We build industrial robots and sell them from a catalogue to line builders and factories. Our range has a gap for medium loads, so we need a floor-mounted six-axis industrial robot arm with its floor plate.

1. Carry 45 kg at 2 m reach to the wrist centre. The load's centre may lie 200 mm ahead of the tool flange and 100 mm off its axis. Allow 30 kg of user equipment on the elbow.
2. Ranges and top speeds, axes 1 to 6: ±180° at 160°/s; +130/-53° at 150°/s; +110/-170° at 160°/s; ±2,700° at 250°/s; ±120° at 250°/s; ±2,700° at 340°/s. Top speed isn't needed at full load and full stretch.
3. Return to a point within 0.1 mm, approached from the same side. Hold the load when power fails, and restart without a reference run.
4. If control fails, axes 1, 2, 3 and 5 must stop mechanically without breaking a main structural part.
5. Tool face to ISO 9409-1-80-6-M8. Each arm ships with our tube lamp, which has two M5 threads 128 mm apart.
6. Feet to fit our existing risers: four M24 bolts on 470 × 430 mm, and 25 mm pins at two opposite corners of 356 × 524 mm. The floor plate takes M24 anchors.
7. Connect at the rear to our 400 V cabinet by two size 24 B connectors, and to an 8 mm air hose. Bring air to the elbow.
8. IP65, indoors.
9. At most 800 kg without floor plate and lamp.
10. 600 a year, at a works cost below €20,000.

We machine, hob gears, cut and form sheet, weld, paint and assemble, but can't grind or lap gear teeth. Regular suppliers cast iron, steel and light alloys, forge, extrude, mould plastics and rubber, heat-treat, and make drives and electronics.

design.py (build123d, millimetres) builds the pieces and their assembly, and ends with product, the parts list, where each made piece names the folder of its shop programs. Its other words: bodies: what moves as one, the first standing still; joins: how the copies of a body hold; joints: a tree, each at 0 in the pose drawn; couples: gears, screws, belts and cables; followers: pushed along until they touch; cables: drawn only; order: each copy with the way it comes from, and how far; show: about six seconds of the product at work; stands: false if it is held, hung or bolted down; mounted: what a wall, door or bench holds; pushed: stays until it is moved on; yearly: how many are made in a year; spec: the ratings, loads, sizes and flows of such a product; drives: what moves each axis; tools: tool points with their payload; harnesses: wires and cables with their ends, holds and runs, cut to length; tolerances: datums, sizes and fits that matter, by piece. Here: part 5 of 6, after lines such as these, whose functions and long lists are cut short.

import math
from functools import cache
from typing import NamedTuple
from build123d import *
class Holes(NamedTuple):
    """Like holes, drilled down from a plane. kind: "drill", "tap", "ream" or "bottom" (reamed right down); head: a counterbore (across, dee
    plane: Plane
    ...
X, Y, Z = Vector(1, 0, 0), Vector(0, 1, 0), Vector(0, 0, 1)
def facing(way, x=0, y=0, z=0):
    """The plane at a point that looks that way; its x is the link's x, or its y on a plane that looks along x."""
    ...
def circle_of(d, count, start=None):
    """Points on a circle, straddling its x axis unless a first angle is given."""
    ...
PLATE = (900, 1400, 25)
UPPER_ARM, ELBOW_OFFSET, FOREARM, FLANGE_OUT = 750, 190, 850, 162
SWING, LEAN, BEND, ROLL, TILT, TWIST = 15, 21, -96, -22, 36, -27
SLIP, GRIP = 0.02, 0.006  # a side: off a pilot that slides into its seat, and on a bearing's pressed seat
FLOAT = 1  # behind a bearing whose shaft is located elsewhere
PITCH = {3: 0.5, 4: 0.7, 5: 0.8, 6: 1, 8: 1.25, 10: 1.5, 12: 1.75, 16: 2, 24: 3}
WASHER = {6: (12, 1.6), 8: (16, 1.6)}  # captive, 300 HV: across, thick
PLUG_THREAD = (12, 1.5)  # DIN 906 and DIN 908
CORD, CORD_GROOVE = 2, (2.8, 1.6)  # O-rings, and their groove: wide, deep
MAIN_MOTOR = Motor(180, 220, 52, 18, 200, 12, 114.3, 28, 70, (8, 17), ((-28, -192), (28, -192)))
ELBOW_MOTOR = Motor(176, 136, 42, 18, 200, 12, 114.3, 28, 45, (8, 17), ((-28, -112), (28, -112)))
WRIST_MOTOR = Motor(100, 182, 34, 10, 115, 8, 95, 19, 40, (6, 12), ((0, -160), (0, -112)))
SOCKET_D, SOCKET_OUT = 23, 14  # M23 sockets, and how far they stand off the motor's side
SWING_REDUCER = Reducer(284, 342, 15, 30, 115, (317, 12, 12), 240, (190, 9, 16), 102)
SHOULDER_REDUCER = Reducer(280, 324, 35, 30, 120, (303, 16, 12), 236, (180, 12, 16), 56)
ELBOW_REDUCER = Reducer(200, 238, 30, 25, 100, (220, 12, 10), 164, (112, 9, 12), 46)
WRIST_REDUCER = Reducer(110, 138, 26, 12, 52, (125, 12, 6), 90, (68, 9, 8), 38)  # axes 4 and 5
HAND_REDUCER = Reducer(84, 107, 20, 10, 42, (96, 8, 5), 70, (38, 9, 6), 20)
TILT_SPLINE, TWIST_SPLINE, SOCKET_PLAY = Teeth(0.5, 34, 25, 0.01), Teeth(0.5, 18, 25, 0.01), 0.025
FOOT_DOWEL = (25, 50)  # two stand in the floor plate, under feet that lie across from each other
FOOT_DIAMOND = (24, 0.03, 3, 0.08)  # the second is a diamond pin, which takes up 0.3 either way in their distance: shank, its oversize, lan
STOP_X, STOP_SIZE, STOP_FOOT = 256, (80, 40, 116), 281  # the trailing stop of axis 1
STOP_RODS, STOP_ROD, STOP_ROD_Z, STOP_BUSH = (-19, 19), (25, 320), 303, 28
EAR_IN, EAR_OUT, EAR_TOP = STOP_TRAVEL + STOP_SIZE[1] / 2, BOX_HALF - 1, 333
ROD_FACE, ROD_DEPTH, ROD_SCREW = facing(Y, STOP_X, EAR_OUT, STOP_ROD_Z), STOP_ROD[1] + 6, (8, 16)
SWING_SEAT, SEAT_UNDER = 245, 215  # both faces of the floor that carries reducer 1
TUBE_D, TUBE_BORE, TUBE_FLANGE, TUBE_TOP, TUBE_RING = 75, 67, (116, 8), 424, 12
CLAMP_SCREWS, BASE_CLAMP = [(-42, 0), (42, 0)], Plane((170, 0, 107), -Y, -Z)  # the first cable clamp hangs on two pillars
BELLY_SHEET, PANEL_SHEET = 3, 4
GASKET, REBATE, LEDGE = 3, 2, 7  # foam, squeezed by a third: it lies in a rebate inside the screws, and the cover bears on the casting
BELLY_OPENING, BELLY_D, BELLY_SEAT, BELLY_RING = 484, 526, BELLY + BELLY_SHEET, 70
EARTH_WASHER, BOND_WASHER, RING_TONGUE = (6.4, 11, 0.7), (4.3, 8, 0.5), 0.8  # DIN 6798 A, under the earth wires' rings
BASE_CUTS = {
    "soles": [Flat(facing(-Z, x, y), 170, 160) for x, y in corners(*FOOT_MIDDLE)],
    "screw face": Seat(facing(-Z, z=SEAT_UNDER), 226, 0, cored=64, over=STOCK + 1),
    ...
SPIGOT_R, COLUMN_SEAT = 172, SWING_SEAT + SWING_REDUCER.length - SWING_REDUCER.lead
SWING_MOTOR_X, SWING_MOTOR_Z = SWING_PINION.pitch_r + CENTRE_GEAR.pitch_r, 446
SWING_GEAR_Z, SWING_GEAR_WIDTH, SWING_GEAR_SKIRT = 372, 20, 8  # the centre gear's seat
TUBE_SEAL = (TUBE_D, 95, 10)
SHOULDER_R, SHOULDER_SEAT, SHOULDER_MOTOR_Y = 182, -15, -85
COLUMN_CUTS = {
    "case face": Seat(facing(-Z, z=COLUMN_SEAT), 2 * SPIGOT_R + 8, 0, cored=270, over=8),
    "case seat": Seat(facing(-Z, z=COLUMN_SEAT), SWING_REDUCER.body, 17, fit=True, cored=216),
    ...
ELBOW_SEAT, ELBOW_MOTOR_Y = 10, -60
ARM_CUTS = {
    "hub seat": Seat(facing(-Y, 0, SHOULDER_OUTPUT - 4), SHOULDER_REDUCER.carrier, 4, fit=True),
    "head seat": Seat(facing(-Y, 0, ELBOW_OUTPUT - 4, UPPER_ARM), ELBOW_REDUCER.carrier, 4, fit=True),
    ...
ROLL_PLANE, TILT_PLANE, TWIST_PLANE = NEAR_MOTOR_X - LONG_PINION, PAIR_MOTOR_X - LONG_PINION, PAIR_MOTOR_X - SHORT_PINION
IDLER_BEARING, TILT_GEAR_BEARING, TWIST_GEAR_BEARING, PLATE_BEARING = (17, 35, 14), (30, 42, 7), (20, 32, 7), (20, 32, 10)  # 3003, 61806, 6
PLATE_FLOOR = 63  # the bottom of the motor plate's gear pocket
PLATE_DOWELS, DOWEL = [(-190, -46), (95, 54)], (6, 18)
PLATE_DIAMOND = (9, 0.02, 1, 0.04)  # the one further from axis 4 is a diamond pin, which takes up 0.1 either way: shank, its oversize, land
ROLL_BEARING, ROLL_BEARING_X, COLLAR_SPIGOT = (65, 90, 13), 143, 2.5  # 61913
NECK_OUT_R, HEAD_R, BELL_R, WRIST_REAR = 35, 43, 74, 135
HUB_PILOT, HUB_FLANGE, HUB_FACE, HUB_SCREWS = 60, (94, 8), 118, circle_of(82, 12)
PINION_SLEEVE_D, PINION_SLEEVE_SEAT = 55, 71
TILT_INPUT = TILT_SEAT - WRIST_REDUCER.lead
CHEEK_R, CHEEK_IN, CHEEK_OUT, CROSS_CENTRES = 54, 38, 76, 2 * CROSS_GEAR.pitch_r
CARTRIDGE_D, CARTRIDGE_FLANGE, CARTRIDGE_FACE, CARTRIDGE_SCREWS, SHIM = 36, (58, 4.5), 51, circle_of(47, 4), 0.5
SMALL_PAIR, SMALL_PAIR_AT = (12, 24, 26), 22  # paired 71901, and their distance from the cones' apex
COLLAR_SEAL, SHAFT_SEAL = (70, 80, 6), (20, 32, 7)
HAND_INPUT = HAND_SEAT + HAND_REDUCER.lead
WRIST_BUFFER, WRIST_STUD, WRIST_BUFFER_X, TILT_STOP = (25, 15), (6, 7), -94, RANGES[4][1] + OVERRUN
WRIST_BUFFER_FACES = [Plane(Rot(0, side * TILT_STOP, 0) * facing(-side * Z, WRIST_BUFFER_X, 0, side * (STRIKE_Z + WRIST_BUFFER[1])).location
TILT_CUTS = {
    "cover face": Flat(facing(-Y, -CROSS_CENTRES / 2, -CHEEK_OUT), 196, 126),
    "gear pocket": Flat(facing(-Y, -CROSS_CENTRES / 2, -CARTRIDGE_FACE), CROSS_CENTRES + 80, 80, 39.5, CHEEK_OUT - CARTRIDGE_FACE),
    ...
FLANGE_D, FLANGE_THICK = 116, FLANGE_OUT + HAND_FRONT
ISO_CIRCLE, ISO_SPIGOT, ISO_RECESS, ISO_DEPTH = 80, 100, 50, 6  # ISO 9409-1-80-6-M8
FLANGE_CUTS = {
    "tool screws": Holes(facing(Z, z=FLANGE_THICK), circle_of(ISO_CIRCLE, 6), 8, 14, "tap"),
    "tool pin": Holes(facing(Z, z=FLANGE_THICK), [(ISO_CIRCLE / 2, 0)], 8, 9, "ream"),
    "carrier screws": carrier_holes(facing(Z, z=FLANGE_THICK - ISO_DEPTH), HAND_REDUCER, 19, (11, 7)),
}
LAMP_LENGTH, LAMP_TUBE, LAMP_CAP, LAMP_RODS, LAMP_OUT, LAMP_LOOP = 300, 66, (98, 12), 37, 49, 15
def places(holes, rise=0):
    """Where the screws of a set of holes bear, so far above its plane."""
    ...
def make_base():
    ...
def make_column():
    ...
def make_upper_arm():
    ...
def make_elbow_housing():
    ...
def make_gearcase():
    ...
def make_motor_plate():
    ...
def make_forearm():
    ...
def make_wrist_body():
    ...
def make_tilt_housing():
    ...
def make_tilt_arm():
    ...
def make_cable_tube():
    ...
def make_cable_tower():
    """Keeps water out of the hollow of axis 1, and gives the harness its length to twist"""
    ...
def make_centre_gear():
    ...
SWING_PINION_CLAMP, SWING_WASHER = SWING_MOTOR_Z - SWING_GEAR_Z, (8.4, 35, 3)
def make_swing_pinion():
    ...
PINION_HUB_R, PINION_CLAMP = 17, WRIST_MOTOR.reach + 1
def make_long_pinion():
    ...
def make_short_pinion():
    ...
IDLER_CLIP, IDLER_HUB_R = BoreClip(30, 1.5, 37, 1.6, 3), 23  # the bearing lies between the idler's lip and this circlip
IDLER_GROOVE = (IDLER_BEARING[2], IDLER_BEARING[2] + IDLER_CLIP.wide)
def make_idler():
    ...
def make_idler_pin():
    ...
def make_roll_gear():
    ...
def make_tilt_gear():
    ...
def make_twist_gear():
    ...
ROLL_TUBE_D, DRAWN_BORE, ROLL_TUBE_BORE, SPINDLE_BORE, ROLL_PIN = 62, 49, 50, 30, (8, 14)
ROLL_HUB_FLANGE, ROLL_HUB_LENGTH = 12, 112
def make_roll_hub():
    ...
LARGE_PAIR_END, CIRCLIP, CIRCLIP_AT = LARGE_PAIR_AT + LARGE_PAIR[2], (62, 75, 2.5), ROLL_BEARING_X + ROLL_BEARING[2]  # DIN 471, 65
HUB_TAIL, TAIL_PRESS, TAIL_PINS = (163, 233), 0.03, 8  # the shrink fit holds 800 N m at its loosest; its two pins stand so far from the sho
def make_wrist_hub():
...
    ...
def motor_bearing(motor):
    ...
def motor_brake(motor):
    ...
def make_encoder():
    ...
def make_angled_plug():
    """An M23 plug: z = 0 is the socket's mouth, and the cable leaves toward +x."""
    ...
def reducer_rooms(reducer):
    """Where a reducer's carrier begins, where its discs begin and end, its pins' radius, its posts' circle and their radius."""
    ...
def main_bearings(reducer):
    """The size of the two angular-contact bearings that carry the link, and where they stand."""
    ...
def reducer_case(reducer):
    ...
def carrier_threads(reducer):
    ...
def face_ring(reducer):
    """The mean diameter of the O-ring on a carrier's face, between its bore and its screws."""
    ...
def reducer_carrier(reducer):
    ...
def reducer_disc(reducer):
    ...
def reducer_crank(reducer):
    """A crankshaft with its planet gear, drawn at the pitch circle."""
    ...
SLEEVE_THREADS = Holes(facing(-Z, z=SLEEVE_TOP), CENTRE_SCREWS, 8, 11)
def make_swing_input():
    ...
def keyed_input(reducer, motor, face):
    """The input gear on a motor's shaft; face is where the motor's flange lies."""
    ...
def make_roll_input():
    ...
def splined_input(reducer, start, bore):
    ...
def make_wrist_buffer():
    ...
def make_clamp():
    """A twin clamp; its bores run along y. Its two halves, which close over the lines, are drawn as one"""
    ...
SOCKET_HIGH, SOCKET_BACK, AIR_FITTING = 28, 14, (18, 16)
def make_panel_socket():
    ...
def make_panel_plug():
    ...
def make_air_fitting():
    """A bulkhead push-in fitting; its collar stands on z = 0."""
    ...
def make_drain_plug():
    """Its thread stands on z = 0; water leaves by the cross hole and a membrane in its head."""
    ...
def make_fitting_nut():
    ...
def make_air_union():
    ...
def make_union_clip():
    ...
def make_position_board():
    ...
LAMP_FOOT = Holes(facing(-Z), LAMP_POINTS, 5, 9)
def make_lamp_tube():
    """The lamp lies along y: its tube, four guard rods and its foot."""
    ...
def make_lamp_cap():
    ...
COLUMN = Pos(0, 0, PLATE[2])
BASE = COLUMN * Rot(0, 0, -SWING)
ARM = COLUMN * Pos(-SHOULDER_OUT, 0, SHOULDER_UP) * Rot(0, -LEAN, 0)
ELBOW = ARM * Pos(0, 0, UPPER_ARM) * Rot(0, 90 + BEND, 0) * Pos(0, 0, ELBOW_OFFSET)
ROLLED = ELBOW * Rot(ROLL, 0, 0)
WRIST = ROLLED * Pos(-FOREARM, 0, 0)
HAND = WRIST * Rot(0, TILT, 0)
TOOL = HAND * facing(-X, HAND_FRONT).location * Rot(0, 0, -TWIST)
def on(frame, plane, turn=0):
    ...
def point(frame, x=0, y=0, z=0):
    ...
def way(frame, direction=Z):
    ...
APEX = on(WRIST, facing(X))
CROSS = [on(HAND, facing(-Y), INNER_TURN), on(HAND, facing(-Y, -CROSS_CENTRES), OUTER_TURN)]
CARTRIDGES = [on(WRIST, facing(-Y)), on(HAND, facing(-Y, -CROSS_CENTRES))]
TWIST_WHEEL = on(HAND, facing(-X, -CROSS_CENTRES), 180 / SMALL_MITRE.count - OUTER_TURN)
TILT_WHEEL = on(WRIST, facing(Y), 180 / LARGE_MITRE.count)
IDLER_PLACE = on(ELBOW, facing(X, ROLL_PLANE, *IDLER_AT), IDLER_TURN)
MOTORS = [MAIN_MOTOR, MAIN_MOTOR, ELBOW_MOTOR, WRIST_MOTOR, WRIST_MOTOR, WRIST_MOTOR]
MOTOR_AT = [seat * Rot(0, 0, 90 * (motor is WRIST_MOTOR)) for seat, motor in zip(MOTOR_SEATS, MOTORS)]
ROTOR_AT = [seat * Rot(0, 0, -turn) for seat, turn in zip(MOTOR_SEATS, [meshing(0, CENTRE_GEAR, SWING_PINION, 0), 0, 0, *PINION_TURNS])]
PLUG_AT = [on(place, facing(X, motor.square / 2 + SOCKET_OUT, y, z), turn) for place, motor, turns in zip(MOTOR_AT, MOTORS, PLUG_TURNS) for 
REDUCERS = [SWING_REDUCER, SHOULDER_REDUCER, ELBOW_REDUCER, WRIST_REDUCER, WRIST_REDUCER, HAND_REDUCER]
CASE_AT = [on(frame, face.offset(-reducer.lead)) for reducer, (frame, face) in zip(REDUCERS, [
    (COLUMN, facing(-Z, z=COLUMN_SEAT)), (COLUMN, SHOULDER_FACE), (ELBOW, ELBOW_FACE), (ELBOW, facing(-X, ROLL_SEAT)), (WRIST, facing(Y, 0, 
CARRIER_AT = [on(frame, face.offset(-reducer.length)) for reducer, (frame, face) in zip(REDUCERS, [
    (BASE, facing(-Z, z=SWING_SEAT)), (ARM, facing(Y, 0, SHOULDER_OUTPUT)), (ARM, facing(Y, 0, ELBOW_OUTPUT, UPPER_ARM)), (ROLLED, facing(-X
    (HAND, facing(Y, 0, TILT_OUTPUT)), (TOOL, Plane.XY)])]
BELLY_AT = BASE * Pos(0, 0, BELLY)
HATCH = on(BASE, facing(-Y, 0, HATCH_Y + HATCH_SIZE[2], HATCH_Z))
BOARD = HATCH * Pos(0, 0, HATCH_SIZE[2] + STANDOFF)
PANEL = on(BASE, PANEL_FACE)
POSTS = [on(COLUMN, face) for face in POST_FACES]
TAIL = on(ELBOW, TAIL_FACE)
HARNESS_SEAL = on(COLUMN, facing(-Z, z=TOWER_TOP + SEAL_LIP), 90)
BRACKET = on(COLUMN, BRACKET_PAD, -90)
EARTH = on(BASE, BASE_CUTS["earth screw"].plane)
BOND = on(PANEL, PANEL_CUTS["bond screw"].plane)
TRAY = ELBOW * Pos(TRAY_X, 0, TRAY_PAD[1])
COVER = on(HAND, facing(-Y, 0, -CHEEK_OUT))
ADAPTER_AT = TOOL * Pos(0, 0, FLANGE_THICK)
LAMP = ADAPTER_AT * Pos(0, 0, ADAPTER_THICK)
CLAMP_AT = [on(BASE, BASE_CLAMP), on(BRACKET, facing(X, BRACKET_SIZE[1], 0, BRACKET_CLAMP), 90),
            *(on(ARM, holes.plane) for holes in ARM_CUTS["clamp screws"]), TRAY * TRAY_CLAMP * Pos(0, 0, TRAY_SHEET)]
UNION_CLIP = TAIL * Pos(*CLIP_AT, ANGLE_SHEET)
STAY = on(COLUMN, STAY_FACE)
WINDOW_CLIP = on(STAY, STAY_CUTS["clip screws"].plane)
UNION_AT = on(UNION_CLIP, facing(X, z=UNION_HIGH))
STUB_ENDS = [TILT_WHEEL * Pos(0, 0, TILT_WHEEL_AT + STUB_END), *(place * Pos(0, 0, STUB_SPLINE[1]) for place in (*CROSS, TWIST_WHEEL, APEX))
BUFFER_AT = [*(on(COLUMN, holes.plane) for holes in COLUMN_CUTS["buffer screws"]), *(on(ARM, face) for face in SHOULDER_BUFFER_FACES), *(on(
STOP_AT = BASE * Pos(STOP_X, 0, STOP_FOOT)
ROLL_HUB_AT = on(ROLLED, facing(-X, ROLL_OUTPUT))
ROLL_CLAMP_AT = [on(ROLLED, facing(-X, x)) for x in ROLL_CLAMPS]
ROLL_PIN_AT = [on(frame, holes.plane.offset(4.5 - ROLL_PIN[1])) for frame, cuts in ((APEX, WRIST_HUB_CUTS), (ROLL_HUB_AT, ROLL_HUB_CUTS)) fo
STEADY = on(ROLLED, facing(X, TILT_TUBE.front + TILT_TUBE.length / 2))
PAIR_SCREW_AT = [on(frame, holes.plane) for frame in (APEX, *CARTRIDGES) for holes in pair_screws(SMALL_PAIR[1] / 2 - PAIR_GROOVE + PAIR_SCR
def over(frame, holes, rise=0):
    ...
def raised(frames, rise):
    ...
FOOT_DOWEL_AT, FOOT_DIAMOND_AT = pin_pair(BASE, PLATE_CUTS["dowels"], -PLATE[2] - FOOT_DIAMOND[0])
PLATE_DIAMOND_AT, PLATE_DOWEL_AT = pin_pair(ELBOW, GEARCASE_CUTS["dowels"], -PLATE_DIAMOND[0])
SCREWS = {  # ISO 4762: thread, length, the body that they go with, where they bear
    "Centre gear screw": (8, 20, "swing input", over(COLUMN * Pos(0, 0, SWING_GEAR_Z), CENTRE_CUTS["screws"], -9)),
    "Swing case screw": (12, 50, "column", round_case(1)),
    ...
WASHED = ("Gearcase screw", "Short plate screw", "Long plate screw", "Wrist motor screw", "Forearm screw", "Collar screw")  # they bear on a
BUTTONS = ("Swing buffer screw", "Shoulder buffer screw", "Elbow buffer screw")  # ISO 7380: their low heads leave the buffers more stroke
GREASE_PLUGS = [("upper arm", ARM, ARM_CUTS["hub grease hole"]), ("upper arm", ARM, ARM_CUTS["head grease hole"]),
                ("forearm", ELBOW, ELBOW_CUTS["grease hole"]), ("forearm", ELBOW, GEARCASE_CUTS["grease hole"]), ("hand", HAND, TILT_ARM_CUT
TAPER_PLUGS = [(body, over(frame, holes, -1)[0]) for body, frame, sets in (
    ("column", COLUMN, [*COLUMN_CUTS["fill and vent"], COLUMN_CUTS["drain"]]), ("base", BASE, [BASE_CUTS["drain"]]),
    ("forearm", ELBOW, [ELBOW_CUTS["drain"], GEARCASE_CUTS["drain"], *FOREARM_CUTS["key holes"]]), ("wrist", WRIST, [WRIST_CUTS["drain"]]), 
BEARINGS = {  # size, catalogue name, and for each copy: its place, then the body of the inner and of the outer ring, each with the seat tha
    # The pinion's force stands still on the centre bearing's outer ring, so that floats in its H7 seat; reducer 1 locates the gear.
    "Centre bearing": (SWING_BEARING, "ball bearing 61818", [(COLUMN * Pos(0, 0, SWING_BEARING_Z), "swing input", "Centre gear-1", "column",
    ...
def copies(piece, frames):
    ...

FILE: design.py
def screws(name):
    thread, length, _, frames = SCREWS[name]
    return copies((washer_screw if name in WASHED else button_screw if name in BUTTONS else cap_screw)(thread, length), frames)


def bearings(name, part):
    size, _, rows = BEARINGS[name]
    return copies(bearing_cage(size) if part == "cage" else bearing_ring(size, part == "outer"), [row[0] for row in rows])


def in_motors(motor, piece, rises=(0,), frames=MOTOR_AT):
    return [frame * Pos(0, 0, rise) * piece for frame, kind in zip(frames, MOTORS) if kind is motor for rise in rises]


def motor_bearings(motor):
    return in_motors(motor, motor_bearing(motor), (-2 - MOTOR_BEARING_WIDTH, MOTOR_SHIELD - motor.length))


def motor_seals(*motors):
    return [copy for motor in motors for copy in in_motors(motor, o_ring(motor_seal_bore(motor)), [pilot_length(motor) - CORD_GROOVE[1] / 2])]


def in_reducers(reducer, piece, spots=(Pos(),), frames=CARRIER_AT):
    return [frame * spot * piece for frame, kind in zip(frames, REDUCERS) if kind is reducer for spot in spots]


def reducer_discs(reducer):
    _, low, high, *_ = reducer_rooms(reducer)
    return in_reducers(reducer, reducer_disc(reducer), (Pos(0, 0, low), Pos(0, 0, (low + high) / 2 + 0.3) * Rot(0, 0, 180)))


def reducer_cranks(reducer):
    return in_reducers(reducer, reducer_crank(reducer), [Pos(x, y) for x, y in circle_of(2 * reducer_rooms(reducer)[4], 6)[1::2]])


def reducer_bearings(reducer):
    size, rows = main_bearings(reducer)
    return in_reducers(reducer, plain_ring(*size), [Pos(0, 0, z) for z in rows], CASE_AT)


def face_seals(reducer):
    return in_reducers(reducer, o_ring(face_ring(reducer) - CORD), [Pos(0, 0, reducer.length - CORD_GROOVE[1] / 2)])


def reducer_seals(reducer):
    return in_reducers(reducer, o_ring(reducer.body - CORD - CORD_GROOVE[1]), [Pos(0, 0, reducer.lead - 6)], CASE_AT)


if __name__ == "__main__":
    assembly = Compound(children=[
        # base
        BASE * Pos(0, 0, -PLATE[2]) * make_floor_plate(),  # Floor plate-1
        BASE * make_base(),  # Base-1
        FOOT_DOWEL_AT * dowel(*FOOT_DOWEL),  # Foot dowel-1
        FOOT_DIAMOND_AT * diamond_pin(*FOOT_DOWEL, *FOOT_DIAMOND),  # Foot diamond pin-1
        *copies(plain_ring(25, 44, 4), over(BASE, BASE_CUTS["washer faces"], -2)),  # Foot washer
        *copies(foot_bolt(24, 140), over(BASE, BASE_CUTS["washer faces"], 2)),  # Foot bolt
        STOP_AT * make_trailing_stop(),  # Trailing stop-1
        *[on(STOP_AT, seat.plane.offset(-STOP_SIZE[1])) * plain_ring(STOP_ROD[0] + 0.08, STOP_BUSH + 0.03, STOP_SIZE[1]) for seat in STOP_CUTS["bush seats"]],  # Stop bush
        *copies(dowel(STOP_ROD[0] - SLIP, STOP_ROD[1]), over(BASE, BASE_CUTS["rod holes"], -ROD_DEPTH)),  # Stop rod
        *copies(set_screw(*ROD_SCREW), over(BASE, BASE_CUTS["rod screws"], STOP_ROD_Z + (STOP_ROD[0] - SLIP) / 2 + ROD_SCREW[1] - EAR_TOP)),  # Rod screw
        BASE * Pos(0, 0, SEAT_UNDER) * make_cable_tube(),  # Cable tube-1
        BASE * Pos(0, 0, SEAT_UNDER + TUBE_RING) * o_ring(TUBE_D - CORD - CORD_GROOVE[1]),  # Tube O-ring-1
        EARTH * plain_ring(*EARTH_WASHER),  # Earth lock washer-1
        BOND * plain_ring(*BOND_WASHER),  # Bond lock washer-1
        BELLY_AT * make_belly_plate(),  # Belly plate-1
        BASE * Pos(0, 0, BELLY_SEAT + REBATE - GASKET) * make_belly_gasket(),  # Belly gasket-1
        BELLY_AT * Pos(*BELLY_DRAIN) * make_drain_plug(),  # Drain plug-1
        HATCH * make_hatch(),  # Hatch-1
        on(BASE, BASE_CUTS["hatch rebate"].plane) * make_hatch_gasket(),  # Hatch gasket-1
        *copies(make_standoff(), over(HATCH, HATCH_CUTS["standoffs"])),  # Standoff
        BOARD * make_position_board(),  # Position board-1
        on(BASE, BASE_CUTS["panel rebate"].plane) * make_panel_gasket(),  # Panel gasket-1
        PANEL * make_connector_plate(),  # Connector plate-1
        *[PANEL * Pos(x, y, PANEL_SHEET) * make_panel_socket() for x, y in SOCKET_AT],  # Panel socket
        *[PANEL * Pos(x, y, PANEL_SHEET + SOCKET_HIGH) * make_panel_plug() for x, y in SOCKET_AT],  # Panel plug
        PANEL * Pos(*AIR_INLET, PANEL_SHEET) * make_air_fitting(),  # Air fitting-1
        *copies(make_fitting_nut(), [PANEL * Pos(*AIR_INLET), BELLY_AT * Pos(*BELLY_DRAIN, BELLY_SHEET) * Rot(180, 0, 0)]),  # Fitting nut
        # column and upper arm
        COLUMN * make_column(),  # Column-1
        COLUMN * Pos(0, 0, SWING_GEAR_Z) * make_centre_gear(),  # Centre gear-1
        ROTOR_AT[0] * make_swing_pinion(),  # Swing pinion-1
        ROTOR_AT[0] * Pos(0, 0, SWING_PINION_CLAMP) * plain_ring(*SWING_WASHER),  # Swing pinion washer-1
        on(COLUMN, COLUMN_CUTS["seal seat"].plane.offset(-TUBE_SEAL[2])) * lip_seal(*TUBE_SEAL),  # Tube seal-1
        on(COLUMN, COLUMN_CUTS["seal groove"].plane) * make_neck_seal(),  # Neck seal-1
        COLUMN * Pos(0, 0, SWING_MOTOR_Z) * make_cable_tower(),  # Cable tower-1
        HARNESS_SEAL * make_harness_seal(),  # Harness seal-1
        *copies(make_cable_post(), POSTS),  # Cable post
        STAY * make_window_stay(),  # Window stay-1
        ARM * make_upper_arm(),  # Upper arm-1
        on(ARM, ARM_CUTS["hub rim"].plane) * make_hub_cover(),  # Hub cover-1
        on(ARM, ARM_CUTS["head rim"].plane) * make_head_cover(),  # Head cover-1
        *copies(make_swing_buffer(), BUFFER_AT[:2]),  # Swing buffer
        *copies(make_arm_buffer(), BUFFER_AT[2:5]),  # Arm buffer
        BUFFER_AT[5] * make_elbow_buffer(),  # Elbow buffer-1
        *copies(plain_ring(8.4, 24, 2), raised(BUFFER_AT, BUFFER_FOOT)),  # Buffer washer
        *copies(make_clamp(), CLAMP_AT),  # Cable clamp
        on(CLAMP_AT[0], facing(Y, CLAMP_BORES[0][0], -CLAMP_SIZE[1] / 2, CLAMP_SIZE[2] / 2)) * plain_ring(CLAMP_INSERT, CLAMP_BORES[0][1], CLAMP_SIZE[1]),  # Clamp insert-1
        *[CLAMP_AT[k] * Pos(x, y, -sheet) * Rot(180, 0, 0) * make_nut() for k, sheet in ((1, BRACKET_SHEET), (4, TRAY_SHEET)) for x, y in CLAMP_SCREWS],  # Clamp nut
        BRACKET * make_shoulder_bracket(),  # Shoulder bracket-1
        *copies(make_union_clip(), [UNION_CLIP, WINDOW_CLIP]),  # Union clip
        UNION_AT * make_air_union(),  # Air union-1
        TAIL * make_tail_bracket(),  # Tail bracket-1
        # elbow and forearm
        ELBOW * make_elbow_housing(),  # Elbow housing-1
        ELBOW * make_gearcase(),  # Gearcase-1
        ELBOW * make_motor_plate(),  # Motor plate-1
        ELBOW * make_forearm(),  # Forearm-1
        TRAY * make_tray(),  # Tray-1
        *copies(make_long_pinion(), ROTOR_AT[3:5]),  # Long pinion
        ROTOR_AT[5] * make_short_pinion(),  # Short pinion-1
        *copies(plain_ring(6.4, 24, 2), raised(ROTOR_AT[3:], PINION_CLAMP)),  # Pinion washer
        IDLER_PLACE * make_idler(),  # Idler-1
        IDLER_PLACE * Pos(0, 0, IDLER_GROOVE[0]) * bore_clip(IDLER_CLIP),  # Idler circlip-1
        IDLER_PLACE * make_idler_pin(),  # Idler pin-1
        IDLER_PLACE * Pos(0, 0, IDLER_BEARING[2]) * plain_ring(8.4, 22, 2),  # Idler washer-1
        on(ELBOW, facing(X, ROLL_PLANE)) * make_roll_gear(),  # Roll gear-1
        on(ROLLED, facing(X, TILT_PLANE)) * make_tilt_gear(),  # Tilt gear-1
        on(ROLLED, facing(X, TWIST_PLANE)) * make_twist_gear(),  # Twist gear-1
        on(ELBOW, facing(X, PLATE_FLOOR + PLATE_BEARING[2])) * plain_ring(28, PLATE_BEARING[1] - 0.3, FLOAT),  # Wave washer-1
        ROLL_HUB_AT * make_roll_hub(),  # Roll hub-1
        APEX * make_roll_tube(),  # Roll tube-1
        *copies(make_roll_clamp(), ROLL_CLAMP_AT),  # Roll clamp
        *copies(dowel(*ROLL_PIN), ROLL_PIN_AT),  # Roll dowel
        *copies(lip_seal(*SHAFT_SEAL), [on(APEX, facing(-Z, z=HUB_TAIL[1])), on(ROLL_HUB_AT, facing(-Z, z=ROLL_HUB_LENGTH))]),  # Shaft seal
        STEADY * make_steady_ring(),  # Steady ring-1
        STEADY * Pos(0, 0, -STEADY_CLIP.thick) * bore_clip(STEADY_CLIP),  # Steady circlip-1
        on(ROLLED, facing(X, TILT_TUBE.front)) * make_tilt_tube(),  # Tilt tube-1
        on(ROLLED, facing(X, TWIST_ROD.front)) * make_twist_rod(),  # Twist rod-1
        STEADY * plain_ring(2 * TWIST_SPLINE.tip_r + 0.15, TILT_TUBE.bore - 0.06, 16),  # Steady bush-1
        on(ELBOW, facing(X, -FOREARM)) * make_collar(),  # Collar-1
        APEX * Pos(0, 0, WRIST_REAR + 1) * lip_seal(*COLLAR_SEAL),  # Collar seal-1
        # wrist
        WRIST * make_wrist_body(),  # Wrist body-1
        APEX * make_wrist_hub(),  # Wrist hub-1
        APEX * Pos(0, 0, LARGE_PAIR_END) * make_lock_nut(),  # Lock nut-1
        APEX * make_pinion_sleeve(),  # Pinion sleeve-1
        APEX * Pos(0, 0, PINION_SLEEVE_SEAT) * plain_ring(PINION_SLEEVE_D + 0.2, HUB_PILOT - 0.2, SHIM),  # Sleeve shim-1
        APEX * Pos(0, 0, LARGE_PAIR_END) * plain_ring(43, HUB_PILOT - 0.2, SHIM),  # Hub shim-1
        APEX * make_tilt_pinion(),  # Tilt pinion-1
        APEX * Pos(0, 0, CIRCLIP_AT) * make_circlip(),  # Circlip-1
        TILT_WHEEL * make_tilt_wheel(),  # Tilt wheel-1
        *copies(make_twist_mitre(), [APEX, *CROSS, TWIST_WHEEL]),  # Twist mitre
        APEX * make_coupling_hub(),  # Coupling hub-1
        APEX * make_coupling(),  # Coupling-1
        *copies(make_cartridge(), CARTRIDGES),  # Cartridge
        *copies(make_shim(), raised(CARTRIDGES, CARTRIDGE_FACE)),  # Shim
        *copies(make_cross_gear(), CROSS),  # Cross gear
        *copies(plain_ring(4.3, 12, 1), STUB_ENDS),  # Stub washer
        HAND * make_tilt_housing(),  # Tilt housing-1
        HAND * make_tilt_arm(),  # Tilt arm-1
        on(HAND, TILT_CUTS["cover rebate"].plane) * make_wrist_gasket(),  # Wrist gasket-1
        COVER * make_wrist_cover(),  # Wrist cover-1
        *[on(WRIST, face) * make_wrist_buffer() for face in WRIST_BUFFER_FACES],  # Wrist buffer
        TOOL * make_tool_flange(),  # Tool flange-1
        TOOL * Pos(0, 0, FLANGE_THICK - ISO_DEPTH - 5) * make_bore_cap(),  # Bore cap-1
        ADAPTER_AT * make_adapter(),  # Adapter-1
        *copies(dowel(8, 16), over(TOOL, FLANGE_CUTS["tool pin"], -8)),  # Tool pin
        LAMP * make_lamp_tube(),  # Lamp tube-1
        *[on(LAMP, facing(side * Y, 0, side * LAMP_LENGTH / 2, LAMP_OUT)) * make_lamp_cap() for side in (1, -1)],  # Lamp cap
        # motors
        *in_motors(MAIN_MOTOR, motor_case(MAIN_MOTOR)),  # Main motor case
        *in_motors(MAIN_MOTOR, motor_stator(MAIN_MOTOR)),  # Main motor stator
        *in_motors(MAIN_MOTOR, motor_rotor(MAIN_MOTOR), frames=ROTOR_AT),  # Main motor rotor

        *in_motors(MAIN_MOTOR, motor_brake(MAIN_MOTOR)),  # Main motor brake
        *motor_bearings(MAIN_MOTOR),  # Main motor bearing
        *in_motors(MAIN_MOTOR, make_encoder(), [MOTOR_SHIELD - MAIN_MOTOR.length]),  # Main motor encoder
        *in_motors(ELBOW_MOTOR, motor_case(ELBOW_MOTOR)),  # Elbow motor case
        *in_motors(ELBOW_MOTOR, motor_stator(ELBOW_MOTOR)),  # Elbow motor stator
        *in_motors(ELBOW_MOTOR, motor_rotor(ELBOW_MOTOR), frames=ROTOR_AT),  # Elbow motor rotor
        *in_motors(ELBOW_MOTOR, motor_brake(ELBOW_MOTOR)),  # Elbow motor brake
        *motor_bearings(ELBOW_MOTOR),  # Elbow motor bearing
        *in_motors(ELBOW_MOTOR, make_encoder(), [MOTOR_SHIELD - ELBOW_MOTOR.length]),  # Elbow motor encoder
        *in_motors(WRIST_MOTOR, motor_case(WRIST_MOTOR)),  # Wrist motor case
        *in_motors(WRIST_MOTOR, motor_stator(WRIST_MOTOR)),  # Wrist motor stator
        *in_motors(WRIST_MOTOR, motor_rotor(WRIST_MOTOR), frames=ROTOR_AT),  # Wrist motor rotor
        *in_motors(WRIST_MOTOR, motor_brake(WRIST_MOTOR)),  # Wrist motor brake
        *motor_bearings(WRIST_MOTOR),  # Wrist motor bearing
        *in_motors(WRIST_MOTOR, make_encoder(), [MOTOR_SHIELD - WRIST_MOTOR.length]),  # Wrist motor encoder
        *motor_seals(MAIN_MOTOR, ELBOW_MOTOR),  # Large motor seal
        *motor_seals(WRIST_MOTOR),  # Small motor seal
        *copies(make_angled_plug(), PLUG_AT),  # Motor plug
        # reducers
        *in_reducers(SWING_REDUCER, reducer_case(SWING_REDUCER), frames=CASE_AT),  # Swing reducer case
        *in_reducers(SWING_REDUCER, reducer_carrier(SWING_REDUCER)),  # Swing reducer carrier
        *reducer_discs(SWING_REDUCER),  # Swing reducer disc
        *reducer_bearings(SWING_REDUCER),  # Swing reducer bearing
        *reducer_cranks(SWING_REDUCER),  # Swing reducer crank
        *reducer_seals(SWING_REDUCER),  # Swing reducer seal
        *face_seals(SWING_REDUCER),  # Swing face seal
        *in_reducers(SHOULDER_REDUCER, reducer_case(SHOULDER_REDUCER), frames=CASE_AT),  # Shoulder reducer case
        *in_reducers(SHOULDER_REDUCER, reducer_carrier(SHOULDER_REDUCER)),  # Shoulder reducer carrier
        *reducer_discs(SHOULDER_REDUCER),  # Shoulder reducer disc
        *reducer_bearings(SHOULDER_REDUCER),  # Shoulder reducer bearing
        *reducer_cranks(SHOULDER_REDUCER),  # Shoulder reducer crank
        *reducer_seals(SHOULDER_REDUCER),  # Shoulder reducer seal
        *face_seals(SHOULDER_REDUCER),  # Shoulder face seal
        *in_reducers(ELBOW_REDUCER, reducer_case(ELBOW_REDUCER), frames=CASE_AT),  # Elbow reducer case
        *in_reducers(ELBOW_REDUCER, reducer_carrier(ELBOW_REDUCER)),  # Elbow reducer carrier
        *reducer_discs(ELBOW_REDUCER),  # Elbow reducer disc
        *reducer_bearings(ELBOW_REDUCER),  # Elbow reducer bearing
        *reducer_cranks(ELBOW_REDUCER),  # Elbow reducer crank
        *reducer_seals(ELBOW_REDUCER),  # Elbow reducer seal
        *face_seals(ELBOW_REDUCER),  # Elbow face seal
        *in_reducers(WRIST_REDUCER, reducer_case(WRIST_REDUCER), frames=CASE_AT),  # Wrist reducer case
        *in_reducers(WRIST_REDUCER, reducer_carrier(WRIST_REDUCER)),  # Wrist reducer carrier
        *reducer_discs(WRIST_REDUCER),  # Wrist reducer disc
        *reducer_bearings(WRIST_REDUCER),  # Wrist reducer bearing
        *reducer_seals(WRIST_REDUCER),  # Wrist reducer seal
        *face_seals(WRIST_REDUCER),  # Wrist face seal
        *in_reducers(HAND_REDUCER, reducer_case(HAND_REDUCER), frames=CASE_AT),  # Hand reducer case
        *in_reducers(HAND_REDUCER, reducer_carrier(HAND_REDUCER)),  # Hand reducer carrier
        *reducer_discs(HAND_REDUCER),  # Hand reducer disc
        *reducer_bearings(HAND_REDUCER),  # Hand reducer bearing
        *reducer_seals(HAND_REDUCER),  # Hand reducer seal
        *face_seals(HAND_REDUCER),  # Hand face seal
        CASE_AT[0] * make_swing_input(),  # Swing input-1
        CASE_AT[1] * keyed_input(SHOULDER_REDUCER, MAIN_MOTOR, SHOULDER_MOTOR_Y - SHOULDER_SEAT + SHOULDER_REDUCER.lead),  # Shoulder input-1
        CASE_AT[2] * keyed_input(ELBOW_REDUCER, ELBOW_MOTOR, ELBOW_MOTOR_Y - ELBOW_SEAT + ELBOW_REDUCER.lead),  # Elbow input-1
        CASE_AT[3] * make_roll_input(),  # Roll input-1
        TILT_WHEEL * Pos(0, 0, TILT_INPUT) * splined_input(WRIST_REDUCER, TILT_WHEEL_AT - TILT_INPUT, TILT_WHEEL_SHAFT),  # Tilt input-1
        TWIST_WHEEL * Pos(0, 0, -HAND_INPUT - CROSS_CENTRES) * splined_input(HAND_REDUCER, SMALL_PAIR_AT + HAND_INPUT + CROSS_CENTRES, SMALL_PAIR[0]),  # Twist input-1
        # bearings
        *bearings("Centre bearing", "inner"),  # Centre bearing inner
        *bearings("Centre bearing", "outer"),  # Centre bearing outer
        *bearings("Centre bearing", "cage"),  # Centre bearing cage
        *bearings("Idler bearing", "inner"),  # Idler bearing inner
        *bearings("Idler bearing", "outer"),  # Idler bearing outer
        *bearings("Idler bearing", "cage"),  # Idler bearing cage
        *bearings("Tilt gear bearing", "inner"),  # Tilt gear bearing inner
        *bearings("Tilt gear bearing", "outer"),  # Tilt gear bearing outer
        *bearings("Tilt gear bearing", "cage"),  # Tilt gear bearing cage
        *bearings("Twist gear bearing", "inner"),  # Twist gear bearing inner
        *bearings("Twist gear bearing", "outer"),  # Twist gear bearing outer
        *bearings("Twist gear bearing", "cage"),  # Twist gear bearing cage
        *bearings("Plate bearing", "inner"),  # Plate bearing inner
        *bearings("Plate bearing", "outer"),  # Plate bearing outer
        *bearings("Plate bearing", "cage"),  # Plate bearing cage
        *bearings("Steady bearing", "inner"),  # Steady bearing inner
        *bearings("Steady bearing", "outer"),  # Steady bearing outer
        *bearings("Steady bearing", "cage"),  # Steady bearing cage
        *bearings("Collar bearing", "inner"),  # Collar bearing inner
        *bearings("Collar bearing", "outer"),  # Collar bearing outer
        *bearings("Collar bearing", "cage"),  # Collar bearing cage
        *bearings("Pinion bearing", "inner"),  # Pinion bearing inner
        *bearings("Pinion bearing", "outer"),  # Pinion bearing outer
        *bearings("Pinion bearing", "cage"),  # Pinion bearing cage
        *bearings("Mitre bearing", "inner"),  # Mitre bearing inner
        *bearings("Mitre bearing", "outer"),  # Mitre bearing outer
        *bearings("Mitre bearing", "cage"),  # Mitre bearing cage
        *bearings("Cheek bearing", "inner"),  # Cheek bearing inner
        *bearings("Cheek bearing", "outer"),  # Cheek bearing outer
        *bearings("Cheek bearing", "cage"),  # Cheek bearing cage
        # dowels, plugs and screws
        *copies(dowel(*DOWEL), [PLATE_DOWEL_AT, *over(HAND, TILT_CUTS["dowels"], -DOWEL[1] / 2)]),  # Dowel
        PLATE_DIAMOND_AT * diamond_pin(*DOWEL, *PLATE_DIAMOND),  # Plate diamond pin-1
        *[over(frame, holes, -holes.head[1] if holes.head else 0)[0] * make_screw_plug() for _, frame, holes in GREASE_PLUGS],  # Grease plug
        over(COLUMN, COLUMN_CUTS["grease hole"])[0] * make_hexagon_plug(),  # Hexagon plug-1
        *[place * make_taper_plug() for _, place in TAPER_PLUGS],  # Taper plug
        *copies(set_screw(*PAIR_SCREW), PAIR_SCREW_AT),  # Pair screw
        *copies(sunk_screw(4, 12), [p for frame in CARTRIDGES for p in over(frame, CARTRIDGE_CUTS["screws"])]),  # Cartridge screw
        *copies(sunk_screw(4, 16), over(COVER, COVER_CUTS["screws"])),  # Cover screw
        *screws("Centre gear screw"),  # Centre gear screw
        *screws("Swing case screw"),  # Swing case screw
        *screws("Swing carrier screw"),  # Swing carrier screw
        *screws("Tube screw"),  # Tube screw
        *screws("Earth screw"),  # Earth screw
        *screws("Belly screw"),  # Belly screw
        *screws("Board screw"),  # Board screw
        *screws("Base clamp screw"),  # Base clamp screw
        *screws("Panel screw"),  # Panel screw
        *screws("Hatch screw"),  # Hatch screw
        *screws("Socket screw"),  # Socket screw
        *screws("Swing motor screw"),  # Swing motor screw
        *screws("Swing pinion screw"),  # Swing pinion screw
        *screws("Swing buffer screw"),  # Swing buffer screw
        *screws("Post screw"),  # Post screw
        *screws("Bracket screw"),  # Bracket screw
        *screws("Column clamp screw"),  # Column clamp screw
        *screws("Shoulder case screw"),  # Shoulder case screw
        *screws("Shoulder carrier screw"),  # Shoulder carrier screw
        *screws("Shoulder motor screw"),  # Shoulder motor screw
        *screws("Shoulder buffer screw"),  # Shoulder buffer screw
        *screws("Arm cover screw"),  # Arm cover screw
        *screws("Arm clamp screw"),  # Arm clamp screw
        *screws("Elbow case screw"),  # Elbow case screw
        *screws("Elbow carrier screw"),  # Elbow carrier screw
        *screws("Elbow motor screw"),  # Elbow motor screw
        *screws("Elbow buffer screw"),  # Elbow buffer screw
        *screws("Roll case screw"),  # Roll case screw
        *screws("Roll hub screw"),  # Roll hub screw
        *screws("Gearcase screw"),  # Gearcase screw
        *screws("Idler screw"),  # Idler screw
        *screws("Short plate screw"),  # Short plate screw
        *screws("Long plate screw"),  # Long plate screw
        *screws("Wrist motor screw"),  # Wrist motor screw
        *screws("Roll pinion screw"),  # Roll pinion screw
        *screws("Tilt pinion screw"),  # Tilt pinion screw
        *screws("Twist pinion screw"),  # Twist pinion screw
        *screws("Tray screw"),  # Tray screw
        *screws("Tray clamp screw"),  # Tray clamp screw
        *screws("Forearm screw"),  # Forearm screw
        *screws("Collar screw"),  # Collar screw
        *screws("Wrist hub screw"),  # Wrist hub screw
        *screws("Tilt case screw"),  # Tilt case screw
        *screws("Tilt arm screw"),  # Tilt arm screw
        *screws("Twist case screw"),  # Twist case screw
        *screws("Tilt wheel screw"),  # Tilt wheel screw
        *screws("Inner cross screw"),  # Inner cross screw
        *screws("Outer cross screw"),  # Outer cross screw
        *screws("Twist wheel screw"),  # Twist wheel screw
        *screws("Flange screw"),  # Flange screw
        *screws("Adapter screw"),  # Adapter screw
        *screws("Lamp screw"),  # Lamp screw
        *screws("Bond screw"),  # Bond screw
        *screws("Roll clamp screw"),  # Roll clamp screw
        *screws("Tail screw"),  # Tail screw
        *screws("Clip screw"),  # Clip screw
        *screws("Coupling screw"),  # Coupling screw
        *screws("Stay screw"),  # Stay screw
        *screws("Window clip screw"),  # Window clip screw
        *screws("Blanking screw"),  # Blanking screw
    ])


# ================================================================ pieces, bodies and joints

RED, BLACK = "#c8321e paint", "black paint"
GEAR_STEEL, SHAFT_STEEL, DUCTILE, CAST_ALUMINIUM, SHEET_STEEL = "case-hardening steel 16MnCr5", "alloy steel 42CrMo4", "ductile iron", "aluminium A356", "mild steel S235"
MADE = [
    (DUCTILE, RED, ["Base", "Column", "Upper arm", "Elbow housing", "Wrist body", "Tilt housing", "Tilt arm"]),
    (CAST_ALUMINIUM, RED, ["Gearcase", "Motor plate", "Forearm"]),
    (SHAFT_STEEL, "steel", ["Centre gear", "Swing pinion", "Long pinion", "Short pinion", "Idler", "Roll gear", "Tilt gear", "Twist gear", "Tilt pinion", "Tilt wheel", "Cross gear"]),
    (GEAR_STEEL, "steel", ["Twist mitre"]),
    (SHAFT_STEEL, "steel", ["Roll hub", "Wrist hub", "Roll tube", "Tilt tube", "Twist rod", "Coupling", "Coupling hub", "Idler pin"]),
    (SHAFT_STEEL, "blackened steel", ["Tool flange"]),
    ("steel C45", "steel", ["Cable tube", "Cartridge", "Pinion sleeve"]),
    (SHEET_STEEL, BLACK, ["Cable tower", "Cable post", "Tail bracket", "Window stay"]),
    ("steel C45", RED, ["Collar", "Trailing stop"]),
    (SHEET_STEEL, RED, ["Belly plate", "Connector plate", "Hub cover", "Head cover", "Shoulder bracket", "Tray"]),
    (SHEET_STEEL, "#6f7a66 paint", ["Floor plate"]),
    ("aluminium 6061-T6", RED, ["Wrist cover", "Hatch"]),
    ("aluminium 6061-T6", "aluminium", ["Adapter", "Steady ring"]),
    ("stainless steel 304", "stainless steel", ["Shim"]),
    ("foam", "black rubber", ["Panel gasket", "Hatch gasket", "Belly gasket"]),  # closed-cell EPDM
    ("rubber NBR", "black rubber", ["Wrist gasket", "Harness seal", "Arm buffer", "Swing buffer", "Elbow buffer"]),
    ("FR4", "green plastic", ["Position board"]),
]
PIECES = {name: {"folder": name.lower().replace(" ", "_"), "material": material, "finish": finish} for material, finish, names in MADE for name in names}


def each(name, count, first=1):
    return [f"{name}-{k}" for k in range(first, first + count)]


def thread(male, d, pitch, frame, length):
    return {"male": male, "d": d, "pitch": pitch, "from": point(frame), "to": point(frame, z=-length)}


def tapped(holes):
    return [thread(False, holes.d, PITCH[holes.d], place, holes.depth) for place in places(holes)]


def bought(name, what, material="steel", finish=None, **more):
    PIECES[name] = {"bought": what, "material": material, "finish": finish or material, **more}


for kind, motor, what, grams in (
        ("Main", MAIN_MOTOR, "AC servo motor 400 V 4.5 kW, 27 N m and 18 A at stall, with 24 V 32 N m brake and multi-turn encoder", 21000),
        ("Elbow", ELBOW_MOTOR, "AC servo motor 400 V 2.5 kW, 11 N m and 7.5 A at stall, with 24 V 13 N m brake and multi-turn encoder", 13000),
        ("Wrist", WRIST_MOTOR, "AC servo motor 400 V 1 kW, 3.2 N m and 2.4 A at stall, with 24 V 4 N m brake and multi-turn encoder", 5500)):
    sockets = [thread(True, SOCKET_D, 1, facing(X, motor.square / 2 + SOCKET_OUT, y, z).location, 10) for y, z in motor.sockets]
    shaft_end = tapped(Holes(facing(Z, z=motor.reach), [(0, 0)], 6 if motor is WRIST_MOTOR else 8, 18))
    for part, share, material, finish, threads in (("case", 0.255, "aluminium", BLACK, sockets), ("stator", 0.38, "steel", "copper", []), ("rotor", 0.22, "steel", None, shaft_end),
                                                   ("brake", 0.12, "steel", "blackened steel", []), ("bearing", 0.008, "steel", None, []), ("encoder", 0.008, "aluminium", "dark grey plastic", [])):
        bought(f"{kind} motor {part}", what, material, finish, grams=round(share * grams), threads=threads)

AXES = ["swing", "shoulder", "elbow", "roll", "tilt", "twist"]
REDUCER_RATIOS = [35, 160, 140, 87, 87, 63]
for kind, reducer, what, grams, inputs in (
        ("Swing", SWING_REDUCER, "hollow two-stage cycloidal reducer 35:1, 1960 N m, with main bearings and lip seal", 52000, ["Swing"]),
        ("Shoulder", SHOULDER_REDUCER, "two-stage cycloidal reducer 160:1, 3720 N m, with main bearings and lip seal", 48000, ["Shoulder"]),
        ("Elbow", ELBOW_REDUCER, "two-stage cycloidal reducer 140:1, 1600 N m, with main bearings and lip seal", 21000, ["Elbow"]),
        ("Wrist", WRIST_REDUCER, "hollow cycloidal reducer 87:1, 260 N m, with main bearings and lip seal", 3800, ["Roll", "Tilt"]),
        ("Hand", HAND_REDUCER, "cycloidal reducer 63:1, 120 N m, with main bearings and lip seal", 1900, ["Twist"])):
    cranks = reducer_rooms(reducer)[0] > 1
    bought(f"{kind} reducer case", what, finish="blackened steel", grams=round((0.35 if cranks else 0.41) * grams))
    bought(f"{kind} reducer carrier", what, grams=round((0.34 if cranks else 0.36) * grams), threads=tapped(carrier_threads(reducer)))
    bought(f"{kind} reducer disc", what, grams=round((0.08 if cranks else 0.06) * grams))
    bought(f"{kind} reducer bearing", what, grams=round(0.03 * grams))
    bought(f"{kind} reducer seal", f"O-ring {reducer.body - 4}x{CORD} NBR", "rubber NBR", "black rubber")
    bought(f"{kind} face seal", f"O-ring {face_ring(reducer) - CORD}x{CORD} NBR", "rubber NBR", "black rubber")
    if cranks:
        bought(f"{kind} reducer crank", what, grams=round(0.014 * grams))
    for name in inputs:
        bought(f"{name} input", what, grams=round(0.05 * grams), threads=tapped(SLEEVE_THREADS) if name == "Swing" else [])

for name, (size, what, _) in BEARINGS.items():
    for part in ("inner", "outer", "cage"):
        bought(f"{name} {part}", f"{what}, {size[0]}x{size[1]}x{size[2]}")
for name, (d, length, _, _) in SCREWS.items():
    if name in WASHED:
        bought(name, f"socket head screw M{d}x{length} with captive washer, class 8.8", finish="blackened steel", threads=[thread(True, d, PITCH[d], Pos(), length - WASHER[d][1])])
    else:
        PIECES[name] = {"bought": f"ISO{7380 if name in BUTTONS else 4762} M{d}x{length}"}
for name, what in (("Foot bolt", "ISO4017 M24x140"), ("Foot washer", "ISO7089 M24"), ("Clamp nut", "ISO7040 M6"), ("Cartridge screw", "ISO10642 M4x12"), ("Cover screw", "ISO10642 M4x16"),
                   ("Dowel", "ISO2338 6x18"), ("Tool pin", "ISO2338 8x16"), ("Roll dowel", "ISO2338 8x14"), ("Foot dowel", "ISO2338 25x50"), ("Rod screw", "ISO4026 M8x16"), ("Pair screw", "ISO4026 M4x6")):
    PIECES[name] = {"bought": what}
for name in ("Forearm screw", "Collar screw"):
    PIECES[name]["finish"] = RED
for name in ("Foot bolt", "Foot washer", "Blanking screw"):
    PIECES[name]["finish"] = "zinc steel"
PIECES["Cover screw"]["finish"] = "blackened steel"
PIECES["Tilt pinion"]["threads"] = [thread(True, LOCK_NUT[0], LOCK_NUT[3], Pos(0, 0, NUT_THREAD[1]), NUT_THREAD[1] - NUT_THREAD[0])]
for name, what in (("Swing pinion washer", "shaft end washer 8.4x35x3"), ("Pinion washer", "shaft end washer 6.4x24x2"),
                   ("Idler washer", "shaft end washer 8.4x22x2"), ("Buffer washer", "washer ISO 7093 8.4x24x2"), ("Stub washer", "washer ISO 7093 4.3x12x1"),
                   ("Earth lock washer", "serrated lock washer DIN 6798 A 6.4"), ("Bond lock washer", "serrated lock washer DIN 6798 A 4.3")):
    bought(name, what)
bought("Wave washer", "bearing preload wave washer 28x31.7, free height 2.3", "spring steel")  # holds the nested gears forward; drawn as the room that it takes
bought("Stop rod", "tempered, ground and black-nitrided 42CrMo4 shaft 25 g6 x 320", finish="blackened steel")
for name, (d, length), (shank, _, land, play) in (("Foot diamond pin", FOOT_DOWEL, FOOT_DIAMOND), ("Plate diamond pin", DOWEL, PLATE_DIAMOND)):
    bought(name, f"hardened and ground diamond locating pin, press-in shank {d} p6 x {shank}, head {d - play:g} x {length - shank}, lands {land} wide")
bought("Stop bush", "PTFE-lined wrapped bush 25x28x40", "bronze")
bought("Sleeve shim", "shim ring 55x60, picked from 0.3 to 0.7 to set the backlash")
bought("Hub shim", "shim ring 43x60, picked from 0.3 to 0.7 to clamp the bearing")
bought("Roll clamp", "one-piece clamp collar 60x82x19", finish="blackened steel", threads=tapped(ROLL_CLAMP_THREAD))
for name, what in (("Circlip", "circlip DIN 471 65x2.5"), ("Idler circlip", "circlip DIN 472 35x1.5"), ("Steady circlip", "circlip for bores 32x1.2 with inverted lugs")):
    bought(name, what, "spring steel", "blackened steel", flexible=True)
bought("Lock nut", "slotted round nut DIN 70852 M28x1.5", threads=[thread(False, LOCK_NUT[0], LOCK_NUT[3], Pos(0, 0, LOCK_NUT[2]), LOCK_NUT[2])])
bought("Grease plug", "screw plug DIN 908 M12x1.5 with sealing ring", finish="zinc steel", threads=[thread(True, *PLUG_THREAD, Pos(), 10.5)])
bought("Hexagon plug", "screw plug DIN 910 M12x1.5 with sealing ring", finish="zinc steel", threads=[thread(True, *PLUG_THREAD, Pos(), 10.5)])
bought("Taper plug", "taper screw plug DIN 906 M12x1.5", finish="zinc steel", threads=[thread(True, *PLUG_THREAD, Pos(), 10)])
bought("Standoff", "hexagon spacer M3 x 8, male and female", "brass", threads=[thread(False, 3, PITCH[3], Pos(0, 0, STANDOFF), 6), thread(True, 3, PITCH[3], Pos(), 5)])
bought("Drain plug", "drain and breather plug M16x1.5 with sealing ring, IP66", "brass", threads=[thread(True, 16, 1.5, Pos(0, 0, 10), 10)])
bought("Steady bush", "oiled sintered bush 10x13x16", "sintered bronze", "bronze")  # set in retaining compound
for name, what in (("Large motor seal", "O-ring 90x2 NBR"), ("Small motor seal", "O-ring 71x2 NBR"), ("Tube O-ring", "O-ring 71x2 NBR"), ("Bore cap", "sealing cap 20x4 NBR on steel"),
                   ("Neck seal", "V-ring axial lip seal VL 350 NBR")):
    bought(name, what, "rubber NBR", "black rubber")
for name, size in (("Tube seal", TUBE_SEAL), ("Collar seal", COLLAR_SEAL), ("Shaft seal", SHAFT_SEAL)):
    bought(name, f"radial shaft seal {size[0]}x{size[1]}x{size[2]} FKM", "rubber FKM", "black rubber")
bought("Wrist buffer", "polyurethane buffer 25x15, 95 Shore A, with M6 stud", "rubber", "black rubber", threads=[thread(True, WRIST_STUD[0], PITCH[WRIST_STUD[0]], Pos(), WRIST_STUD[1])])
bought("Cable clamp", "twin cable clamp 32 and 16", "PA6", "black plastic")
bought("Clamp insert", "split rubber insert 32 to 26 for a cable clamp", "rubber NBR", "black rubber")
bought("Motor plug", "angled M23 plug 630 V 28 A", "zinc", BLACK, grams=120, threads=[thread(False, SOCKET_D, 1, Pos(), 10)])
for name in ("Panel socket", "Panel plug"):
    bought(name, "modular heavy-duty connector size 24 B, 500 V 40 A, housing with flange gasket and latched hood", "aluminium", "dark grey paint", grams=350)
bought("Air fitting", "bulkhead push-in fitting M16x1.5 with sealing ring, for 8 mm hose", "brass", threads=[thread(True, 16, 1.5, Pos(), 14)])
bought("Air union", "straight push-in union for 8 mm hose", "brass")
bought("Union clip", "heat-stabilised pipe clip 16 with screw foot", "PA6", "black plastic")
bought("Fitting nut", "thin nut M16x1.5", "brass", threads=[thread(False, 16, 1.5, Pos(), 5)])
bought("Lamp tube", "cordless tube work lamp", "PC", "white plastic", grams=900, threads=tapped(LAMP_FOOT))  # its threads are brass inserts
bought("Lamp cap", "cordless tube work lamp", "PC", "dark grey plastic", grams=120)


def motor_parts(axis):
    """The copies of an axis's motor: case, stator, brake, encoder, two bearings, rotor."""
    kind, k = [("Main", 1), ("Main", 2), ("Elbow", 1), ("Wrist", 1), ("Wrist", 2), ("Wrist", 3)][axis - 1]
    return [*(f"{kind} motor {part}-{k}" for part in ("case", "stator", "brake", "encoder")), *each(f"{kind} motor bearing", 2, 2 * k - 1), f"{kind} motor rotor-{k}"]


def motor_seal(axis):
    return f"Large motor seal-{axis}" if axis < 4 else f"Small motor seal-{axis - 3}"


def reducer_parts(axis):
    """The copies of an axis's reducer: those that go with its case, those with its carrier, its input, and its two O-rings."""
    kind, k = [("Swing", 1), ("Shoulder", 1), ("Elbow", 1), ("Wrist", 1), ("Wrist", 2), ("Hand", 1)][axis - 1]
    return ([f"{kind} reducer case-{k}", *each(f"{kind} reducer bearing", 2, 2 * k - 1)],
            [f"{kind} reducer carrier-{k}", *each(f"{kind} reducer disc", 2, 2 * k - 1), *each(f"{kind} reducer crank", 3 * (axis < 4))],
            f"{AXES[axis - 1].title()} input-1", (f"{kind} reducer seal-{k}", f"{kind} face seal-{k}"))


def screw_copies(name):
    return each(name, len(SCREWS[name][3]))


BODIES = {
    "base": ["Floor plate-1", "Base-1"],
    "trailing stop": ["Trailing stop-1", *each("Stop bush", 2)],
    "column": ["Column-1", "Tube seal-1", "Cable tower-1", "Harness seal-1", *each("Cable post", 2), *each("Swing buffer", 2), *each("Buffer washer", 2), "Cable clamp-2", *each("Clamp nut", 2),
               "Hexagon plug-1", "Shoulder bracket-1", "Neck seal-1", "Window stay-1", "Union clip-2"],
    "upper arm": ["Upper arm-1", "Hub cover-1", "Head cover-1", *each("Arm buffer", 2), *each("Buffer washer", 2, 3), *each("Cable clamp", 2, 3)],
    "forearm": ["Elbow housing-1", "Gearcase-1", "Motor plate-1", "Forearm-1", "Tray-1", "Idler pin-1", "Idler washer-1", "Collar-1", "Collar seal-1", "Arm buffer-3", "Elbow buffer-1",
                *each("Buffer washer", 2, 5), "Cable clamp-5", *each("Clamp nut", 2, 3), "Dowel-1", "Plate diamond pin-1", "Air union-1", "Union clip-1", "Tail bracket-1", "Wave washer-1"],
    "wrist": ["Wrist body-1", "Wrist hub-1", "Circlip-1", "Roll tube-1", "Roll hub-1", *each("Roll clamp", 2), *each("Roll dowel", 4), *each("Shaft seal", 2), "Steady ring-1", "Steady circlip-1",
              "Pinion sleeve-1", "Sleeve shim-1", "Hub shim-1", "Cartridge-1", "Shim-1", *each("Cartridge screw", 4), *each("Pair screw", 2, 3), *each("Wrist buffer", 2)],
    "hand": ["Tilt housing-1", "Tilt arm-1", "Wrist gasket-1", "Wrist cover-1", "Cartridge-2", "Shim-2", *each("Cartridge screw", 4, 5), *each("Pair screw", 2, 5), *each("Cover screw", 6),
             *each("Dowel", 2, 2)],
    "flange": ["Tool flange-1", "Bore cap-1", "Adapter-1", "Tool pin-1", "Lamp tube-1", *each("Lamp cap", 2)],
    "swing input": ["Swing input-1", "Centre gear-1"],
    "swing rotor": ["Swing pinion-1", "Swing pinion washer-1"],
    "shoulder rotor": ["Shoulder input-1"],
    "elbow rotor": ["Elbow input-1"],
    "roll input": ["Roll input-1", "Roll gear-1"],
    "idler": ["Idler-1", "Idler circlip-1"],
    "roll rotor": ["Long pinion-1", "Pinion washer-1"],
    "tilt input": ["Tilt input-1", "Tilt wheel-1", "Stub washer-1"],
    "tilt shaft": ["Tilt pinion-1", "Lock nut-1", *each("Pair screw", 2), "Tilt tube-1", "Steady bush-1", "Tilt gear-1"],
    "tilt rotor": ["Long pinion-2", "Pinion washer-2"],
    "twist input": ["Twist input-1", "Twist mitre-4", "Stub washer-4"],
    "outer cross shaft": ["Twist mitre-3", "Cross gear-2", "Stub washer-3"],
    "inner cross shaft": ["Twist mitre-2", "Cross gear-1", "Stub washer-2"],
    "twist shaft": ["Twist mitre-1", "Coupling hub-1", "Stub washer-5", "Coupling-1", "Twist rod-1", "Twist gear-1"],
    "twist rotor": ["Short pinion-1", "Pinion washer-3"],
}
JOINS = [*([bush, "Trailing stop-1", "press"] for bush in each("Stop bush", 2)), *([pin, "Floor plate-1", "press"] for pin in ("Foot dowel-1", "Foot diamond pin-1")),
         *([pin, seat, "press"] for pin, seat in zip(["Plate diamond pin-1", *each("Dowel", 3)], ["Gearcase-1"] * 2 + ["Tilt housing-1"] * 2)),
         ["Tool pin-1", "Tool flange-1", "press"], ["Tube seal-1", "Column-1", "press"], ["Neck seal-1", "Column-1", "press"], ["Collar seal-1", "Collar-1", "press"],
         ["Roll gear-1", "Roll input-1", "press"], ["Steady bush-1", "Tilt tube-1", "glue"], ["Air union-1", "Union clip-1", "clamp"], ["Clamp insert-1", "Cable clamp-1", "clamp"],
         *([cap, "Lamp tube-1", "press"] for cap in each("Lamp cap", 2)),  # the lamp is sold with its caps on
         ["Bore cap-1", "Tool flange-1", "press"], ["Cable tower-1", "Column-1", "press"], ["Harness seal-1", "Cable tower-1", "press"], ["Coupling-1", "Coupling hub-1", "press"],
         ["Roll tube-1", "Wrist hub-1", "press"], *([pin, seat, "press"] for pin, seat in zip(each("Roll dowel", 4), ["Wrist hub-1"] * 2 + ["Roll hub-1"] * 2)),
         *([clamp, "Roll tube-1", "clamp"] for clamp in each("Roll clamp", 2)), ["Roll tube-1", "Roll hub-1", "clamp"],
         ["Shaft seal-1", "Wrist hub-1", "press"], ["Shaft seal-2", "Roll hub-1", "press"], ["Steady ring-1", "Roll tube-1", "glue"],
         ["Tilt gear bearing outer-1", "Roll gear-1", "glue"], ["Twist gear bearing outer-1", "Tilt gear-1", "glue"]]
for axis, (motor_on, case_on, carrier_on) in enumerate([("column", "column", "base"), ("column", "column", "upper arm"), ("forearm", "forearm", "upper arm"),
                                                        ("forearm", "forearm", "wrist"), ("forearm", "wrist", "hand"), ("forearm", "hand", "flange")], 1):
    case, carrier, _, (seal, face_seal) = reducer_parts(axis)
    BODIES[motor_on] += [*motor_parts(axis)[:-1], motor_seal(axis), *each("Motor plug", 2, 2 * axis - 1)]
    BODIES[f"{AXES[axis - 1]} rotor"].insert(0, motor_parts(axis)[-1])
    BODIES[case_on] += [*case, seal]
    BODIES[carrier_on] += [*carrier, face_seal]
for name, (_, _, body, _) in SCREWS.items():
    BODIES[body] += screw_copies(name)
for k, (body, _, _) in enumerate(GREASE_PLUGS, 1):
    BODIES[body].append(f"Grease plug-{k}")
for k, (body, _) in enumerate(TAPER_PLUGS, 1):
    BODIES[body].append(f"Taper plug-{k}")
for name, (_, _, rows) in BEARINGS.items():
    for k, (_, inner_body, shaft, outer_body, housing) in enumerate(rows, 1):
        BODIES[inner_body].append(f"{name} inner-{k}")
        BODIES[outer_body] += [f"{name} outer-{k}", f"{name} cage-{k}"]
        JOINS += [[f"{name} {part}-{k}", seat, "press"] for part, seat in (("inner", shaft), ("outer", housing)) if seat]

# The wrist is coupled: a shaft that passes another axis turns by the sum of two or three shares.
# Such a shaft has one joint. A couple has one driver, so each further share stands as a hinge in series on the same axis,
# with one of the shaft's bearings as its body
for share, body, copy in (("twist shaft with tilt", "tilt shaft", "Mitre bearing cage-1"), ("tilt rotor with roll", "forearm", "Wrist motor bearing-3"),
                          ("twist rotor with roll", "forearm", "Wrist motor bearing-5"), ("twist rotor with tilt", "forearm", "Wrist motor bearing-6")):
    BODIES[body].remove(copy)
    BODIES[share] = [copy]


def hinge(name, parent, frame, direction=Z, moves=None, **more):
    return {"name": name, "type": "hinge", "on": parent, "moves": moves or name, "at": point(frame), "axis": way(frame, direction), **more}


def couple(follower, driver, ratio, *between, **more):
    return {"follows": follower, "drive": driver, "ratio": ratio, "between": list(between), **more}


def through_reducer(follower, axis, sense):
    _, carrier, shaft, _ = reducer_parts(axis)
    return couple(follower, AXES[axis - 1], sense * REDUCER_RATIOS[axis - 1], shaft, carrier[0], unit=True)


LINKS = ["base", "column", "upper arm", "forearm", "wrist", "hand", "flange"]
AXIS_LINES = [(COLUMN * Pos(0, 0, COLUMN_SEAT), Z), (ARM, -Y), (ARM * Pos(0, 0, UPPER_ARM), Y), (WRIST * Pos(ROLL_BEARING_X, 0, 0), X), (WRIST, Y), (TOOL, Z)]
POSE = [SWING, LEAN, BEND, ROLL, TILT, -TWIST]
